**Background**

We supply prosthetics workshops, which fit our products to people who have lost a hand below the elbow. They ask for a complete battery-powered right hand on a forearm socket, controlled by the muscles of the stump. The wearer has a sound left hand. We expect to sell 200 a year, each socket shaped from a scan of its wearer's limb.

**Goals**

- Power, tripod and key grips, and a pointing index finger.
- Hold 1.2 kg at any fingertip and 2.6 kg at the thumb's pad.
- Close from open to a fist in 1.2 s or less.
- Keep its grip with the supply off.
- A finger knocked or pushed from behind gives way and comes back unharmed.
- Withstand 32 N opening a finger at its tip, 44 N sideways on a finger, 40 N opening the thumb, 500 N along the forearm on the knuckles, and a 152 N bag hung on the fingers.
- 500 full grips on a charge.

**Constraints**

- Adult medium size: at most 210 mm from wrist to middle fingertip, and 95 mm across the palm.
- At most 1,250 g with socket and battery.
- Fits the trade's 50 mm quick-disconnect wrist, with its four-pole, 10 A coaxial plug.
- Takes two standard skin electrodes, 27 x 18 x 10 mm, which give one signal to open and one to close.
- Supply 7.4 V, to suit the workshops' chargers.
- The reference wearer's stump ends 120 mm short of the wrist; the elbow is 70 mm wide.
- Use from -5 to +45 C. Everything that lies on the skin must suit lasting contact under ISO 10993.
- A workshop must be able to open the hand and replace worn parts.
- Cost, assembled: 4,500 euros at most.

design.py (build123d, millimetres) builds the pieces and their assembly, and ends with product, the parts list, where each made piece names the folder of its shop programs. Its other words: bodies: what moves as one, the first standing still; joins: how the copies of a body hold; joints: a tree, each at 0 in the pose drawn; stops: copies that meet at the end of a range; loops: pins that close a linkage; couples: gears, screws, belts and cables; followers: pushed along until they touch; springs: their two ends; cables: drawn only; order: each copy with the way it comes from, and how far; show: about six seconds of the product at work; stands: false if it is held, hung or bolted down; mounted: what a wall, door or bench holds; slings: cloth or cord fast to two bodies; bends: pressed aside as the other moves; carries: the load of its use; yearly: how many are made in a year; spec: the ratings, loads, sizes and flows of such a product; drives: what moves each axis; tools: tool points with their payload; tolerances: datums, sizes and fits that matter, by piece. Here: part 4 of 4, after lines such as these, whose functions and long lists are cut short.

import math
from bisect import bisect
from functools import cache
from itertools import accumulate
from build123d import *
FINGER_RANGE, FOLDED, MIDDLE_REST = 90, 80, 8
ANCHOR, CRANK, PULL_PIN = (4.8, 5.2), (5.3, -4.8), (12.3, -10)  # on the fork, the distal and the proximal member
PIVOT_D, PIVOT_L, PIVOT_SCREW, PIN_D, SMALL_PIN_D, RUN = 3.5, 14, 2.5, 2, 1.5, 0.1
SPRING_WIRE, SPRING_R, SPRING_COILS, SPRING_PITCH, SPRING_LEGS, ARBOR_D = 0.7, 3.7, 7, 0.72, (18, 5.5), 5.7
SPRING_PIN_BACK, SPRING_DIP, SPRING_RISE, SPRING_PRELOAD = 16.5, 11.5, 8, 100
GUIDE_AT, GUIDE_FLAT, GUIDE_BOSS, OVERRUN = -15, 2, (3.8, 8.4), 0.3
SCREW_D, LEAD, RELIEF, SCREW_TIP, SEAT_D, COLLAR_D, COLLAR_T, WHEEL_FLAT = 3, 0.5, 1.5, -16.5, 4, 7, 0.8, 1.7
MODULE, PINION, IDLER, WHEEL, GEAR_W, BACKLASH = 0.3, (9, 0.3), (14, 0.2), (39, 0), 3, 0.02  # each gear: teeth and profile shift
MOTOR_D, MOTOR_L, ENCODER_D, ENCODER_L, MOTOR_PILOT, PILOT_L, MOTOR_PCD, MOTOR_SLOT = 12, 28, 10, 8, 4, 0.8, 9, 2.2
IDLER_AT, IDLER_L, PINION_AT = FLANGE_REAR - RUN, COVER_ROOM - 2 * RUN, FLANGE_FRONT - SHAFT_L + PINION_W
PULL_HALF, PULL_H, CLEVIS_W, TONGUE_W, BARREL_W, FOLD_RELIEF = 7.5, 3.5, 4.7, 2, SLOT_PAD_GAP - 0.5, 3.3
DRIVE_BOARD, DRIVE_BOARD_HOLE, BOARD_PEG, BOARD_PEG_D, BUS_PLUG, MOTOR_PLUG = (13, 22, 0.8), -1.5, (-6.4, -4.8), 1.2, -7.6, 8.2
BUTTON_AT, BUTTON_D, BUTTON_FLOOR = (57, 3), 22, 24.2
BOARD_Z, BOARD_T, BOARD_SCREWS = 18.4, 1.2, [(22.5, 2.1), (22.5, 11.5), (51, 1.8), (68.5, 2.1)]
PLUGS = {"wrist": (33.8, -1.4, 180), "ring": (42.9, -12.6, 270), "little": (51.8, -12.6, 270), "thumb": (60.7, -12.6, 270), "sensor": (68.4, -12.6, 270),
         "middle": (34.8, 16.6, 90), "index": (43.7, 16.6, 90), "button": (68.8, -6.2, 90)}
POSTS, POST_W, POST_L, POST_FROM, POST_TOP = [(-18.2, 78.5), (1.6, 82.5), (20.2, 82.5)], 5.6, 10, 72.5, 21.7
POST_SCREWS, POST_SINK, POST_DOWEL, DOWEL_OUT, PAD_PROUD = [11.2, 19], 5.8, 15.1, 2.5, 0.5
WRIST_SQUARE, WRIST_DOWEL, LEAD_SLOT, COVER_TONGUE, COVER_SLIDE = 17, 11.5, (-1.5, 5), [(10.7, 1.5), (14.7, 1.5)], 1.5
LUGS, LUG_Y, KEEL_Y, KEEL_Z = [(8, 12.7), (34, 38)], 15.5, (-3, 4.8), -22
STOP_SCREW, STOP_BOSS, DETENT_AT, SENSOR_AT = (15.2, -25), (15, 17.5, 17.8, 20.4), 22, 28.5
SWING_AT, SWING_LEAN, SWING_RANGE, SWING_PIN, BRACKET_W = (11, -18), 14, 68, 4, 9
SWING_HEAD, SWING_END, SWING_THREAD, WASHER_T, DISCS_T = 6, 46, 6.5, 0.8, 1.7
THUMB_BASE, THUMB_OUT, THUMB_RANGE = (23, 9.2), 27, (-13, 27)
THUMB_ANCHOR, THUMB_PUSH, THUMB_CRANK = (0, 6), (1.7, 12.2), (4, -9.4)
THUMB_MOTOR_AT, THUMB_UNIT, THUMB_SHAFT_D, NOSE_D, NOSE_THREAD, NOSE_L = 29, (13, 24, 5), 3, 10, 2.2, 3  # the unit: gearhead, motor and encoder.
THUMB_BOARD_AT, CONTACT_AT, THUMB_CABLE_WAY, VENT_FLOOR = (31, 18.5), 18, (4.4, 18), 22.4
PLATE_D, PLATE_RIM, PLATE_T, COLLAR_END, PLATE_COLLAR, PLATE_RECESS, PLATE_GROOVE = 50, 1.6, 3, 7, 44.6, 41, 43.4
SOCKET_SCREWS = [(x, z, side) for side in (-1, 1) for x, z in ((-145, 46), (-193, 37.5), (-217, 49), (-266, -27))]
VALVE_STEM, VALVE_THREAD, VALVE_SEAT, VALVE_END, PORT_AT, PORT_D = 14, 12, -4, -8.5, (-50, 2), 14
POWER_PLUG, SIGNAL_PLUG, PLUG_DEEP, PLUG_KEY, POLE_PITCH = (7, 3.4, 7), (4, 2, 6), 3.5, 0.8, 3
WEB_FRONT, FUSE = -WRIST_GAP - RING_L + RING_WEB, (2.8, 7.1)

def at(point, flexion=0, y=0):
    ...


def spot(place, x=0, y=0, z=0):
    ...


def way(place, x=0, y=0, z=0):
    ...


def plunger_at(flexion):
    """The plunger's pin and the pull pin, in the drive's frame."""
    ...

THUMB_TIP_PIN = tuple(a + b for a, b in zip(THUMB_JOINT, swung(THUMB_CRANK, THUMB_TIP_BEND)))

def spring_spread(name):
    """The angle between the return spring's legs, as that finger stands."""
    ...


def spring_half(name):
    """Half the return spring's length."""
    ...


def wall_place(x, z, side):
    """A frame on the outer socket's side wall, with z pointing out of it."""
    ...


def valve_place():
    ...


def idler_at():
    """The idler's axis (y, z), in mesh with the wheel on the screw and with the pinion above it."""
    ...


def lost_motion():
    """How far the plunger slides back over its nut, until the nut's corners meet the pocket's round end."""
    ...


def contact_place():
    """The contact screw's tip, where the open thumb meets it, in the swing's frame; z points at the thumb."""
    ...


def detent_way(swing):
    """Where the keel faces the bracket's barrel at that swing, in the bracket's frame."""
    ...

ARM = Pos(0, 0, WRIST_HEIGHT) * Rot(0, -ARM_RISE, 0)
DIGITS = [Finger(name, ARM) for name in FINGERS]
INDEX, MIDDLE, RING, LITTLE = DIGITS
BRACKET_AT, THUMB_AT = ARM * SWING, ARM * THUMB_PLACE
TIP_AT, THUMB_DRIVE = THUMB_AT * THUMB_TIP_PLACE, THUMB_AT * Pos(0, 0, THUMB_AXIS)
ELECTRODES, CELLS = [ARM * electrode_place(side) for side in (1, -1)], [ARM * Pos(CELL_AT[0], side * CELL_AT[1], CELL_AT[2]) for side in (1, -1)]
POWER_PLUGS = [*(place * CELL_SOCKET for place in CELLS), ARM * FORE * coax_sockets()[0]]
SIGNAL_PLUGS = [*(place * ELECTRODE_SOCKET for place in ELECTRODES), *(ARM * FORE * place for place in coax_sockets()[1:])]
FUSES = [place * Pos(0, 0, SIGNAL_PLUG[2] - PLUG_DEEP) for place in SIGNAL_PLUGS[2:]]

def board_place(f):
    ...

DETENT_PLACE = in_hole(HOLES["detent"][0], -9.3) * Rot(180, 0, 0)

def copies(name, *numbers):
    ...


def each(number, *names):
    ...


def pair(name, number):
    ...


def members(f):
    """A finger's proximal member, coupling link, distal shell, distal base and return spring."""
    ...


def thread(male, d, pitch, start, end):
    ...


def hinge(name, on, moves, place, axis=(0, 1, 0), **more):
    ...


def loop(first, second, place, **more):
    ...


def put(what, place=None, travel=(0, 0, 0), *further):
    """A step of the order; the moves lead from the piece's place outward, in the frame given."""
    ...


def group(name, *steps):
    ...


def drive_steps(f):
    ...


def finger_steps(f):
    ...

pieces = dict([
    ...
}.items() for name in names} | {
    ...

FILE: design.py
    "Power plug": {"bought": "keyed two-pole plug 7 x 3.4, 10 A", "finish": "black plastic", "material": "PBT", "grams": 0.4},
    "Signal plug": {"bought": "keyed three-pole plug 4 x 2, 1 A", "finish": "white plastic", "material": "PBT", "grams": 0.1},
    "Electrode fuse": {"bought": "axial fuse 2.8 x 7.1, 125 mA quick, 125 V", "finish": "green plastic", "material": "PBT", "grams": 0.2},
    "Cell": {"bought": "lithium cell 103450, 3.7 V 2200 mAh, with 10 A protection circuit and thermistor", "finish": "blue plastic", "material": "ABS", "grams": 42},
    "Cell sleeve": {"bought": "foam sleeve 39 long, 1.2 thick, closed at one end", "finish": "black rubber", "material": "foam"},
    "Charge port": {"bought": "charging receptacle with on-off button and three leads, 8.4 V 10 A", "finish": "black plastic", "material": "ABS", "grams": 5},
    "Valve housing": {"bought": "valve housing M12 x 1, to bond in", "finish": "white plastic", "material": "PC", "threads": [thread(False, VALVE_THREAD, 1, (0, 0, VALVE_SEAT), (0, 0, VALVE_END))]},
    "Valve": {"bought": "socket expulsion valve 26 mm, M12 x 1, with its seal", "finish": "white plastic", "material": "PC", "grams": 5, "threads": [thread(True, VALVE_THREAD, 1, (0, 0, VALVE_END), (0, 0, VALVE_SEAT))]},
}

FOUR, SIX = range(1, 5), range(1, 7)
bodies = {
    "socket": [],
    "hand": [*each(1, "Coupling spigot", "Coaxial bush", "Wrist plate", "Wrist dowel", "Chassis", "Knuckle block", "Main board", "Back cover", "Program button", "Palm shell", "Palm cover", "Gaiter",
                   "Friction washer", "Swing washer", "Stop screw", "Detent", "Thumb sensor"),
             *copies("Wrist screw", *FOUR), *copies("Main board screw", *FOUR), *copies("Block screw", *SIX), *pair("Block dowel", 1), *copies("Palm screw", 1, 2, 3), *pair("Back cover screw", 1),
             *copies("Pivot pin", *range(7, 11)), *copies("Pivot screw", *range(13, 21)),
             *(copy for n in FOUR for copy in each(n, "Drive housing", "Drive screw", "Drive dowel", "Finger motor", "Thrust race", "Bearing outer ring", "Gear cover", "Thrust pad", "Board insulator", "Drive board",
                                                   "Drive board screw", "Guide pin", "Idler pin", "Knuckle", "Knuckle screw", "Anchor pin") + pair("Motor screw", n) + pair("Gear cover screw", n))],
    "thumb bracket": [*each(1, "Thumb bracket", "Swing pin", "Disc springs", "Swing nut", "Magnet", "Contact screw"), *pair("Bracket pin", 1)],
    "thumb": [*each(1, "Thumb shell", "Thumb base shell", "Thumb sleeve", "Thumb motor", "Thrust bush", "Thumb board"), *copies("Thumb shell screw", *FOUR), "Thrust race-5", *copies("Pivot pin", 5, 6), *copies("Pivot screw", 9, 10, 11, 12)],
    "thumb tip": ["Thumb tip-1", "Thumb pad-1", "Crank pin-5"],
    "detent ball": ["Detent ball-1"],
    "thumb link": ["Thumb link-1"],
    "thumb nut": ["Thumb nut-1"],
    "thumb screw": ["Thumb screw-1", "Thumb motor shaft-1", "Thrust washer-5"],
}
joints = [
    hinge("wrist", "socket", "hand", ARM, (1, 0, 0), range=[-165, 165], holds_by=["Coupling insert-1", "Coupling spigot-1"]),
    # The disc springs' 420 N give about 0.6 N m of friction, twice the pull of a 30 Shore A gaiter; the nut sets it. At both ends the detent adds 0.15 N m, 4 N at the pad.
    hinge("thumb swing", "hand", "thumb bracket", BRACKET_AT, (1, 0, 0), range=[0, SWING_RANGE], holds_by=["Friction washer-1", "Thumb bracket-1"]),
    hinge("detent", "hand", "detent ball", DETENT_PLACE, (0, 0, 1), type="slide", range=[-0.9, 0.1]),
    hinge("thumb", "thumb bracket", "thumb", THUMB_AT, range=list(THUMB_RANGE)),
    hinge("thumb tip", "thumb", "thumb tip", TIP_AT),
    hinge("thumb link", "thumb bracket", "thumb link", THUMB_AT * at(THUMB_ANCHOR)),
    hinge("thumb nut", "thumb", "thumb nut", THUMB_DRIVE, (1, 0, 0), type="slide", range=[-6, 2.8]),
    hinge("thumb screw", "thumb", "thumb screw", THUMB_DRIVE, (1, 0, 0)),
]
loops = [loop("thumb link", "thumb tip", THUMB_AT * at(THUMB_TIP_PIN)), loop("thumb nut", "thumb bracket", THUMB_AT * at(THUMB_PUSH), type="slot", along=way(THUMB_AT, z=1))]
couples = [{"follows": "thumb screw", "drive": "thumb nut", "ratio": -360 / LEAD, "between": ["Thumb screw-1", "Thumb nut-1"]}]
# A motor runs for a second, at the current that its board allows, and its screw then holds.
# The motor has 4.6 ohm, so 1 A still flows at 6.4 V with a warm winding; at 7.4 V it runs 8.8 mm/s.
drives = [{"joint": "thumb", "by": ["Thumb motor-1", "Thumb motor shaft-1"], "rated": 2.5, "peak": 2.8, "speed": 41}]
# "glue" on a pin, gear or shaft is retaining compound. Every screw that goes into metal, and both setting screws, have a medium thread locker;
# so has the thumb's motor, whose nose is screwed in until the screw has 0.03 of float.
joins = [
    ["Lamination ring-1", "Outer socket-1", "glue"], ["Coupling insert-1", "Lamination ring-1", "press"], ["Coaxial bush-1", "Coupling spigot-1", "press"],
    ["Valve housing-1", "Inner socket-1", "glue"], ["Charge port-1", "Outer socket-1", "glue"],  # the port in a sealant that peels, so that it draws out with its leads
    *([f"Electrode fuse-{n}", f"Signal plug-{n + 2}", "glue"] for n in (1, 2)),  # its wire is crimped in the plug's supply contact, under adhesive heat-shrink
    *([insert_, "Inner socket-1", "press"] for insert_ in copies("Socket insert", *range(1, len(SOCKET_SCREWS) + 1))),  # knurled, and melted in with an iron
    ["Brim-1", "Inner socket-1", "glue"], *([seal_, "Inner socket-1", "glue"] for seal_ in pair("Electrode seal", 1)),  # polyurethane adhesive
    *([f"{a}-{n}", f"{b}-{n}", "press"] for a, b in (("Electrode", "Electrode seal"), ("Signal plug", "Electrode"), ("Power plug", "Cell")) for n in (1, 2)),
    *([plug, "Coaxial plug-1", "press"] for plug in ("Power plug-3", *pair("Signal plug", 2))),
    *([f"Cell sleeve-{n}", "Outer socket-1", "press"] for n in (1, 2)), *([f"Cell-{n}", f"Cell sleeve-{n}", "press"] for n in (1, 2)),
    ["Program button-1", "Back cover-1", "glue"], ["Palm cover-1", "Wrist plate-1", "snap"], ["Palm cover-1", "Back cover-1", "snap"],
    ["Palm cover-1", "Palm shell-1", "glue"],  # contact adhesive, which peels for service
    ["Gaiter-1", "Palm cover-1", "glue"],  # this one has a peelable bond, and lifts for the swing nut and both setting screws
    *([pin, "Chassis-1", "press"] for pin in ("Wrist dowel-1", *pair("Block dowel", 1))), ["Thumb sensor-1", "Chassis-1", "glue"], ["Magnet-1", "Thumb bracket-1", "glue"], ["Swing pin-1", "Thumb bracket-1", "glue"],
    *([pin, "Thumb bracket-1", "press"] for pin in pair("Bracket pin", 1)), ["Crank pin-5", "Thumb tip-1", "glue"], ["Thumb pad-1", "Thumb tip-1", "glue"],
    ["Thrust washer-5", "Thumb screw-1", "press"], ["Thrust bush-1", "Thumb sleeve-1", "glue"], ["Pivot pin-5", "Thumb sleeve-1", "press"], *(["Pivot pin-6", shell, "press"] for shell in each(1, "Thumb shell", "Thumb base shell")),
]
springs = []
for f in DIGITS:
    n, name, (proximal_member, link, shell, base, spring) = f.number, f.name, members(f)
    stroke = [plunger_at(flexion)[0][0] - plunger_at(f.flexion)[0][0] + more for flexion, more in ((FINGER_RANGE, 0), (0, OVERRUN))]
    bodies |= {
        name: [proximal_member, spring, *each(n, "Pivot pin", "Spring pin"), *pair("Pivot screw", n), *pair("Ear bush", n)],
        f"{name} distal": [shell, base, *each(n, "Finger pad", "Crank pin", "Hub bush"), *pair("Crank plate", n), *copies("Distal screw", 3 * n - 2, 3 * n - 1, 3 * n)],
        f"{name} link": [link],
        f"{name} plunger": each(n, "Plunger", "Plunger pin"),
        f"{name} nut": each(n, "Drive nut"),
        f"{name} inner link": each(n, "Inner pull link", "Fold pin"),
        f"{name} outer link": each(n, "Outer pull link", "Pull pin"),
        f"{name} screw": each(n, "Lead screw", "Wheel", "Thrust washer", "Bearing inner ring"),
        f"{name} idler": each(n, "Idler"),
        f"{name} motor": each(n, "Finger motor shaft", "Pinion"),
    }
    # An empty fist ends near 85 degrees, where the pads meet the palm and the motors stall. The controller counts turns, and stops within the stroke.
    joints += [
        hinge(name, "hand", name, f.knuckle, range=[-f.flexion, FINGER_RANGE - f.flexion]),
        hinge(f"{name} middle joint", name, f"{name} distal", f.distal),
        hinge(f"{name} link", "hand", f"{name} link", f.link),
        hinge(f"{name} plunger", "hand", f"{name} plunger", f.plunger, (1, 0, 0), type="slide", range=stroke),
        # The return spring keeps the plunger's rear wall against the nut; when the open finger is pushed over to 80 degrees, the plunger slides back over it, and the pull pin's slot gives the rest
        hinge(f"{name} lost motion", f"{name} plunger", f"{name} nut", f.plunger, (1, 0, 0), type="slide", range=[0, lost_motion()], after={name: FOLDED - f.flexion}, holds_by="load"),
        hinge(f"{name} pull link", f"{name} plunger", f"{name} inner link", f.pull),
        hinge(f"{name} fold", f"{name} inner link", f"{name} outer link", f.pull * Pos(PULL_HALF, 0, 0)),
        hinge(f"{name} screw", "hand", f"{name} screw", f.drive, (1, 0, 0)),
        hinge(f"{name} idler", "hand", f"{name} idler", f.drive * Pos(IDLER_AT, *idler_at()), (1, 0, 0)),
        hinge(f"{name} motor", "hand", f"{name} motor", f.motor, (1, 0, 0)),
    ]
    loops += [loop(f"{name} link", f"{name} distal", f.distal * at(CRANK)), loop(f"{name} outer link", name, f.proximal * at(PULL_PIN))]
    couples += [{"follows": f"{name} screw", "drive": f"{name} plunger", "ratio": -360 / LEAD, "between": each(n, "Lead screw", "Drive nut")},
                {"follows": f"{name} idler", "drive": f"{name} screw", "ratio": -WHEEL[0] / IDLER[0], "between": each(n, "Idler", "Wheel")},
                {"follows": f"{name} motor", "drive": f"{name} idler", "ratio": -IDLER[0] / PINION[0], "between": each(n, "Pinion", "Idler")}]
    # At a knuckle: the bridge holds 1.9 A, which is 9.1 mNm; x 39/9 x 0.92 on the same screw it gives 154 N, and at 6 V it runs 23 mm/s.
    # The lever is 12.4 mm in the open finger, 16.1 at 60 degrees and 12.1 in the fist: the least counts for the torque, 1.86 N m less the spring's 0.06, and the mean for the speed.
    drives.append({"joint": name, "by": each(n, "Finger motor", "Finger motor shaft"), "rated": 1.7, "peak": 1.8, "speed": 91})
    joins += [[f"{a}-{n}", f"{b}-{n}", "press"] for a, b in (
        ("Plunger pin", "Plunger"), ("Guide pin", "Drive housing"), ("Drive dowel", "Drive housing"), ("Idler pin", "Drive housing"), ("Thrust washer", "Lead screw"),
        ("Bearing inner ring", "Lead screw"), ("Fold pin", "Inner pull link"), ("Pull pin", "Outer pull link"))]
    joins += [*([pin, f"Knuckle-{n}", "press"] for pin in (f"Pivot pin-{n + 6}", f"Anchor pin-{n}")),
              *([copy, proximal_member, "press"] for copy in (*each(n, "Pivot pin", "Spring pin"), *pair("Ear bush", n))),
              *([copy, plate, "press"] for copy in each(n, "Hub bush", "Crank pin") for plate in pair("Crank plate", n)),
              *([plate, half_, "glue"] for plate, half_ in zip(pair("Crank plate", n), (base, shell))),  # epoxy
              [f"Thrust pad-{n}", f"Gear cover-{n}", "glue"], [f"Finger pad-{n}", base, "glue"], [f"Pinion-{n}", f"Finger motor shaft-{n}", "glue"], [f"Wheel-{n}", f"Lead screw-{n}", "glue"]]
    coil = f.proximal * at((f.length, 0), -SPRING_DIP)
    springs.append({"copy": spring, "from": [name, spot(coil, -SPRING_LEGS[0], -spring_half(name), SPRING_R)], "to": [f"{name} distal", spot(coil * Rot(0, spring_spread(name), 0), SPRING_LEGS[1], spring_half(name), SPRING_R)]})


def cable(d, finish, *stretches):
    """A cable through stretches of (body, frame, points); at each point it runs from the one before toward the one after."""
    points = [(owner, spot(frame, *point)) for owner, frame, *spots in stretches for point in spots]
    ways = [((after[1] - here[1]).normalized() if after is not here else Vector()) + ((here[1] - before[1]).normalized() if before is not here else Vector())
            for before, here, after in zip([points[0], *points], points, [*points[1:], points[-1]])]
    return {"d": d, "finish": finish, "through": [[owner, point, toward.normalized()] for (owner, point), toward in zip(points, ways)]}


def from_plug(name, *points):
    x, y, angle = PLUGS[name]
    ends = [(x + out * math.cos(math.radians(angle)), y + out * math.sin(math.radians(angle)), BOARD_Z + BOARD_T + 0.8) for out in (0, 4)]
    return "hand", ARM, *ends, *points


# Supply: two lithium cells in series, 7.4 V, 2.2 Ah, switched in the charge port and fused at 10 A on the main board, which watches the voltage:
# it warns at 6.8 V and only opens the hand under 6.4 V. The digits close together and squeeze one after another, so that the cells do not sag; all five at their limits would take 8.7 A.
# Rail VBAT, 7.4 V: through the coaxial plug and the main board, and through a resettable fuse each (0.75 A hold; the thumb's 0.35 A), to five drive boards.
# It also feeds both electrodes, each through a 125 mA fuse that sits on its plug at the coaxial plug, ahead of the whole lead.
# Each board's 4 A bridge measures its motor's current and limits it by itself: a finger's to 1.9 A and the thumb's to 1.1 A, and to a fifth of that after a reset and to find the open stop.
# The processor ends a grip at the force asked for, the thumb's at 1 A at most. If it hangs, its watchdog resets it; a stall that still lasts opens the drive's fuse.
# Rail +3V3, 250 mA: from a regulator on each board, to its processor, and to the radio, the thumb's sensor or the encoder.
# Each drive board hangs on five cores (two of VBAT, two of ground, and data) and reaches its motor and two-channel encoder by six. The screws lock themselves: no brakes.
# The electrodes' two signals pass the coaxial plug to the processor's converter; the program button and the thumb's sensor have an input each.
LEADS, SIGNAL, POLES = "black rubber", "grey plastic", (("red plastic", 0.8), ("black plastic", -0.8))
PORT, SIDES, THUMB_LEADS = ARM * wall_place(*PORT_AT, 1), (1, -1), THUMB_BOARD_AT[1] + DRIVE_BOARD[2] + 0.8
TO_DRIVES = {"index": [(39.5, 25, 18.2), (31, 27.5, 16.6), (24.5, 27, 13), (23, 26.6, 4)], "middle": [(30.5, 24, 18.5), (26.4, 21, 14), (26, 17.6, 7), (26.6, 13, 3)],
             "ring": [(40.5, -20.6, 18.4), (30, -19, 16.6), (23.5, -15, 13), (21.4, -10, 6)], "little": [(49, -22, 17.6), (35, -24, 14.4), (24, -23.4, 13.6), (17.6, -22, 9), (16.6, -21.5, 2)]}


def behind(plug, size, *points, pole=0, back=False):
    """The stretch of a lead in the socket that starts at a plug, or with back ends there. The core of a pole goes through to its contact."""
    rear, aside = size[2] - PLUG_DEEP, math.copysign(POLE_PITCH / 2, pole) if pole else 0
    stretches = [("socket", plug, *((0, aside, z) for z in (*([-PLUG_DEEP] if pole else []), rear, rear + 2.5))), ("socket", ARM, *points)]
    return [(owner, frame, *spots[::-1]) for owner, frame, *spots in stretches[::-1]] if back else stretches


def between_drives(y):
    """The way from the main board's edge down between the ring and little fingers' drives, and under the chassis."""
    return (48, y - 1.6, 15.8), (43.5, y, 11), (40.5, y, 2), (39.5, y, -9), (39.5, y + 3.4, -13.8)


def wrist_core(k):
    """The way of one core: in three rows through the chassis' slot, up behind the ring finger's drive, and round the main board's screw to its pin."""
    (x, y, _), lane, level = PLUGS["wrist"], -2.6 - 1.05 * k, BOARD_Z + BOARD_T + 0.9
    pin, slot = y + 9 - 2 * k, (LEAD_SLOT[0] - 0.9 - 1.2 * (k // 3), 1.2 - 1.2 * (k % 3))
    sweep_ = [(x - back, pin + share * (lane - pin), level) for back, share in ((9.6, 0.9), (7.6, 0.25), (4.2, 0), (0, 0))]
    return "hand", ARM, (PLATE_T, *slot), (10, *slot), (17.5 + k % 2, -2.5 - 0.8 * k, 5), (20.5, lane, 16), *sweep_


cables = [
    # Each cell's lead passes under its pocket to the port; the port's supply lead has a loop of 70 mm, and each electrode's one of 180 mm, for plugging in outside the socket
    *(cable(1.3, colour, *behind(plug, POWER_PLUG, (-126, side * 14 + off, -11), (-124.5, side * 14 + off, -18.5), (-116, side * 13 + off, -21), (-70, side * 11 + off, -20), *((x + off, y, z) for x, y, z in way_up), pole=off),
            ("socket", PORT, (side * 2.4 + off, -2, -14), (side * 2.4 + off, -2, -9)))
      for plug, side, way_up in zip(POWER_PLUGS, SIDES, ([(-55, 9, -13), (-53, 10, -4)], [(-52, -6, -17), (-47, 5, -7)])) for colour, off in POLES),
    *(cable(1.3, colour, ("socket", PORT, (off, 2.5, -9), (off, 2.5, -14)),
            *behind(POWER_PLUGS[2], POWER_PLUG, (-49, off - 4, -3), (-52 + off, -16, -2), (-50 + off, -21, 9), (-50 + off, -12, 19), (-50 + off, 1, 18), (-50 + off, 7, 10), pole=off, back=True)) for colour, off in POLES),
    *(cable(1.2, SIGNAL, *behind(electrode_plug, SIGNAL_PLUG, *((x, side * y, z) for x, y, z in (
        (-172, 35, 0), (-140, 29, -13), (-96, 24, -20), (-88, 19, -24), (-96, 14, -27), (-180, 15, -26), (-187, 9.5, -29), (-180, 3, -31), (-90, 4, -29), (-62, 4, -22), (-57, 3, -7), (-52, 2.2, 0.6)))), ("socket", fuse_, (0, 0, FUSE[1] + 2.5), (0, 0, FUSE[1])))
      for electrode_plug, fuse_, side in zip(SIGNAL_PLUGS, FUSES, SIDES)),
    # The coaxial bush has ten cores of 0.2 mm2: the two signals, and four for each pole
    *(cable(1, colour, wrist_core(k)) for k, colour in enumerate(2 * [SIGNAL] + 4 * ["red plastic"] + 4 * ["black plastic"])),
    *(cable(0.8, LEADS, from_plug(f.name, *TO_DRIVES[f.name]), ("hand", board_place(f), (BUS_PLUG + 1.5, 0, 3), (BUS_PLUG, 0, DRIVE_BOARD[2] + 0.8))) for f in DIGITS),
    *(cable(0.7, SIGNAL, ("hand", board_place(f), (MOTOR_PLUG, 0, DRIVE_BOARD[2] + 0.8), (MOTOR_PLUG + 3.6, side * 1.6, 1.7)),
            ("hand", f.motor, (-13, side * 3.6, 8), (-4, side * 5.8, 5.6), (12, side * 5.2, 4.4), (MOTOR_L + 3, side * 5.2, 4.2), (MOTOR_L + ENCODER_L - 0.5, side * 4.1, 3.1))) for f, side in zip(DIGITS, (-1, 1, -1, 1))),
    # The thumb's lead crosses the swing joint on its axis, ahead of the nut, and passes the base joint beside its pin: neither draws on it
    cable(0.8, LEADS, from_plug("thumb", (57.5, -20, 18.2), *between_drives(-16.6), (42, -3, -14.2), (46.6, 5, -14.4), (SWING_END + 1.6, SWING_AT[0] - 1, SWING_AT[1] + 0.6)),
          ("thumb bracket", BRACKET_AT, (SWING_END + 0.6, 1.6, 4), (42, 5, 6.2), (34, 8.4, 6.4), (24, 10, 8)),
          ("thumb", THUMB_AT, (-1, 9.6, 6), (0, 8, 14), (4.5, 5.8, 17.4), (9, *THUMB_CABLE_WAY), (16, *THUMB_CABLE_WAY), (19.3, 2.6, 19.6), (THUMB_BOARD_AT[0] + BUS_PLUG, 0, THUMB_LEADS))),
    cable(0.7, SIGNAL, ("thumb", THUMB_AT, (THUMB_BOARD_AT[0] + MOTOR_PLUG, 0, THUMB_LEADS), (42, 0, THUMB_LEADS), (44.6, 2.6, 18.2), (46.8, 5.8, 14.9), (50, 6.5, 12.6), (62, 6.5, 12), (THUMB_MOTOR_AT + sum(THUMB_UNIT) - 2.4, 5.4, 12))),
    cable(0.7, SIGNAL, from_plug("sensor", (64, -20.8, 17.6), *between_drives(-17.6), (35, -10.5, -15.2), (SENSOR_AT + 1, -7.5, -17.4), (SENSOR_AT, KEEL_Y[0] + 0.5, SWING_AT[1]))),
    # The button's lead lies in a loop of 60 mm over the main board, and is plugged in with the cover held beside the hand
    *(cable(0.3, SIGNAL, ("hand", ARM * Pos(off, off, 0), *from_plug("button", (68.5, 1, 22.2), (67, 6, 22.3), (62, 8.5, 22.3), (57.5, 4.5, 22.3), (57, -2, 22.3), (53, -5.5, 22.3), (47, -3.5, 22.3), (45.4, 0.4, 22.3),
                                                                     (BUTTON_AT[0] - 8.8, BUTTON_AT[1] - 0.4, 22.7), (BUTTON_AT[0] - 8, BUTTON_AT[1], BUTTON_FLOOR))[2:])) for off in (0.3, -0.3)),
]

order = [
    # The port's supply lead and both electrode leads hang out through the bonded ring, and are plugged to the coaxial plug before it is screwed in
    put("Outer socket-1"), put("Charge port-1", ARM * wall_place(*PORT_AT, 1), (0, 0, 14)), put("Lamination ring-1", ARM, (35, 0, 0)),
    group("coax", put("Coaxial plug-1"), *(put(copy, ARM, (-8, 0, 0)) for copy in ("Power plug-3", *pair("Signal plug", 2), *pair("Electrode fuse", 1)))),
    put("@coax", ARM, (45, 0, 0)), put(pair("Plug screw", 1), ARM, (30, 0, 0)),
    # The cells' sockets face the elbow, where a hand goes in
    *(step for n in (1, 2) for step in (group(f"cell {n}", put(f"Cell-{n}"), put(f"Cell sleeve-{n}", ARM, (42, 0, 0))), put(f"@cell {n}", ARM, (-40, 0, 0), (-240, 0, 25)), put(f"Power plug-{n}", ARM, (-8, 0, 0)))),
    group("liner", put("Inner socket-1"), *(put(f"Socket insert-{k + 1}", ARM * wall_place(*screw), (0, 0, 7)) for k, screw in enumerate(SOCKET_SCREWS)), put("Valve housing-1", ARM * valve_place(), (0, 0, 8)),
          put("Brim-1", ARM, (-25, 0, 0)), *(step for n, place in enumerate(ELECTRODES, 1) for step in (
              put(f"Electrode seal-{n}", place, (0, 8, 0)), put(f"Electrode-{n}", place, (0, 14, 0)), put(f"Signal plug-{n}", place, (8, 0, 0))))),
    put("@liner", ARM, (-30, 0, 1.5), (-200, 0, 10)), *(put(f"Socket screw-{k + 1}", ARM * wall_place(*screw), (0, 0, 10)) for k, screw in enumerate(SOCKET_SCREWS)), put("Valve-1", ARM * valve_place(), (0, 0, 14)),
    group(
        "hand", put("Chassis-1"), put("Wrist dowel-1", ARM, (-8, 0, 0)), put(pair("Block dowel", 1), ARM, (8, 0, 0)),
        group("bracket", put("Thumb bracket-1"), put("Magnet-1", BRACKET_AT, tuple(detent_way(0) * 4)), put("Contact screw-1", BRACKET_AT * contact_place(), (0, 0, -11))),
        put("@bracket", BRACKET_AT, (0, 0, 20)), put("Friction washer-1", BRACKET_AT, (0, 0, 12)), put("Swing pin-1", ARM, (-42, 0, 0)),
        *(put(copy, ARM, (10, 0, 0)) for copy in each(1, "Swing washer", "Disc springs", "Swing nut")), put(each(1, "Detent", "Detent ball"), ARM, (0, -14, 0)), put(each(1, "Stop screw", "Thumb sensor"), ARM, (0, -14, 0)),
        group("knuckles", put("Knuckle block-1"),
              *(step for f in DIGITS for step in (drive_steps(f), put(f"@{f.name} drive", f.drive, (-9, 0, 0), (0, 0, -40)), put(f"Drive screw-{f.number}", f.drive, (24, 0, 0))))),
        put("@knuckles", ARM, (DOWEL_OUT + RUN, 0, 0), (0, 0, 45)), put(copies("Block screw", *SIX), ARM, (25, 0, 0)),
        *(step for f in (MIDDLE, RING, LITTLE, INDEX) for step in finger_steps(f)),
        # The wrist's lead is laid into its slot before the palm shell closes that; its plug and the thumb's go in from above while the main board lies open
        put("Wrist plate-1", ARM, (-10, 0, 0)),
        group("coupling", put(["Coupling spigot-1", "Coupling insert-1"]), put("Coaxial bush-1", ARM, (20, 0, 0))), put("@coupling", ARM, (-8, 0, 0)), put(copies("Wrist screw", *FOUR), ARM, (-40, 0, 0)),
        put("Palm shell-1", ARM, (0, 0, -21), (0, 9, -30)), put(copies("Palm screw", 1, 2, 3), ARM, (0, 0, -9)), put("Main board-1", ARM, (0, 0, 15)), put(copies("Main board screw", *FOUR), ARM, (0, 0, 10)),
        group("thumb", put("Thumb base shell-1"),
              group("thumb drive", put("Thumb sleeve-1"), put("Thrust bush-1", THUMB_AT, (10, 0, 0)),
                    group("thumb screw", put("Thumb screw-1"), put(each(5, "Thrust race", "Thrust washer"), THUMB_AT, (6, 0, 0))), put("@thumb screw", THUMB_AT, (27, 0, 0)),
                    put(each(1, "Thumb motor", "Thumb motor shaft"), THUMB_AT, (8, 0, 0)), put("Thumb nut-1", THUMB_AT, (-15, 0, 0))),
              put("@thumb drive", THUMB_AT, (0, 16, 0)), put("Thumb board-1", THUMB_AT, (0, 16, 0)), put("Thumb shell-1", THUMB_AT, (0, 16, 0)),
              put(pair("Thumb shell screw", 1), THUMB_AT, (0, 9, 0)), put(pair("Thumb shell screw", 2), THUMB_AT, (0, -9, 0)),
              group("thumb end", put("Thumb tip-1"), put("Thumb pad-1", TIP_AT, (0, 0, -12)), put("Thumb link-1", THUMB_AT, (-8, 0, -8)), put("Crank pin-5", THUMB_AT, (0, 14, 0))),
              put("@thumb end", THUMB_AT, (10, 0, -20)),
              put("Pivot pin-6", THUMB_AT, (0, 18, 0)), put("Pivot screw-11", THUMB_AT, (0, 8, 0)), put("Pivot screw-12", THUMB_AT, (0, -8, 0))),
        put("@thumb", THUMB_AT, (25, 0, 10)), put(["Pivot pin-5", *pair("Bracket pin", 1)], THUMB_AT, (0, 18, 0)), put("Pivot screw-9", THUMB_AT, (0, 8, 0)), put("Pivot screw-10", THUMB_AT, (0, -8, 0)),
        group("back", put("Back cover-1"), put("Program button-1", ARM, (0, 0, 4))), put("@back", ARM, (-COVER_SLIDE, 0, 0), (0, 0, 30)), *(put(screw, ARM, (0, 0, 14)) for screw in pair("Back cover screw", 1)),
        put("Palm cover-1") | {"in_place": "opened"}, put("Gaiter-1") | {"in_place": "opened"}),  # both are stretched over the thumb, the cover's cuff over the wrist too
    put("@hand", ARM, (35, 0, 0)), put("Snap ring-1") | {"in_place": "opened"},
]

OPEN = {f.name: -f.flexion for f in DIGITS} | {"thumb": THUMB_RANGE[0]}
show = [
    {"move": OPEN, "seconds": 0.7},
    {"move": {"index": 11, "middle": 15, "ring": 45, "little": 46, "thumb": 9}, "seconds": 1},  # tripod grip
    {"move": OPEN, "seconds": 0.9},
    {"move": {"thumb swing": SWING_RANGE, "wrist": -70}, "seconds": 0.9},
    {"move": {"index": 40, "middle": 55, "ring": 45, "little": 46}, "seconds": 0.9},
    {"move": {"thumb": 9.5}, "seconds": 0.6},  # key grip
    {"move": {"index": -INDEX.flexion, "thumb": -6}, "seconds": 0.7},  # point
    {"move": {joint: 0 for joint in (*OPEN, "thumb swing", "wrist")}, "seconds": 1},
]

# Chassis and knuckle block each have their three seats finished with one cutter in one set-up, and the step to the little finger's post is gauged, so that all three bear
POST_STEP = {"datums": [(POSTS[1][1], POSTS[1][0], POST_DOWEL), *((end, y, POST_DOWEL) for y, end in POSTS[::2])],
             "features": [{"at": (POSTS[0][1], POSTS[0][0] + 2, POST_DOWEL), "place": 0.015}]}

product = {
    "name": "Five-motor myoelectric hand on a forearm socket", "yearly": 200,
    "pieces": pieces, "bodies": bodies, "joins": joins, "joints": joints, "loops": loops, "couples": couples, "drives": drives, "springs": springs, "cables": cables,
    "stops": [{"joint": "thumb swing", "at": 0, "between": ["Thumb bracket-1", "Stop screw-1"]}, {"joint": "thumb swing", "at": SWING_RANGE, "between": ["Thumb bracket-1", "Chassis-1"]}],
    "followers": [{"joint": "detent", "between": ["Detent ball-1", "Thumb bracket-1"], "toward": 1}],
    "slings": [["Gaiter-1", "hand", "thumb"]],  # a rubber bellows that follows the thumb and never stops it
    "bends": [*(["Gaiter-1", copy] for copy in ("Thumb bracket-1", "Thumb link-1")), *(["Palm cover-1", copy] for copy in (*each(1, "Thumb base shell", "Thumb sleeve"), "Thumb shell screw-4"))],
    "tools": [*({"on": f"Finger pad-{f.number}", "at": spot(f.tip, 15, 0, -4.8), "payload_kg": 1.2} for f in DIGITS), {"on": "Thumb pad-1", "at": spot(TIP_AT, 18, 0, -12), "payload_kg": 2.6}],
    "tolerances": {name: POST_STEP for name in ("Chassis", "Knuckle block")},
    "order": order, "show": show, "stands": False,
    "mounted": ["Inner socket-1"],  # worn on the limb
    "carries": [{"on": [members(f)[0] for f in DIGITS], "newtons": 152, "way": way(MIDDLE.proximal, z=1)}],  # a bag in the hook grip
    # The hand weighs 591 g; the socket with its battery is an estimate of 470 g.
    "spec": {"grams": 1060, "volts": 7.4, "loads": [
        {"on": "Long distal base-2", "newtons": 32, "way": way(MIDDLE.distal, z=1), "at": spot(MIDDLE.tip, 12)},
        {"on": "Long distal shell-1", "newtons": 44, "way": way(INDEX.distal, y=-1), "at": spot(INDEX.distal, 15, 6)},
        {"on": "Thumb tip-1", "newtons": 40, "way": way(TIP_AT, z=1), "at": spot(TIP_AT, 18, 0, -4)},
        {"on": "Knuckle block-1", "newtons": 500, "way": way(ARM, x=-1)}]},
}
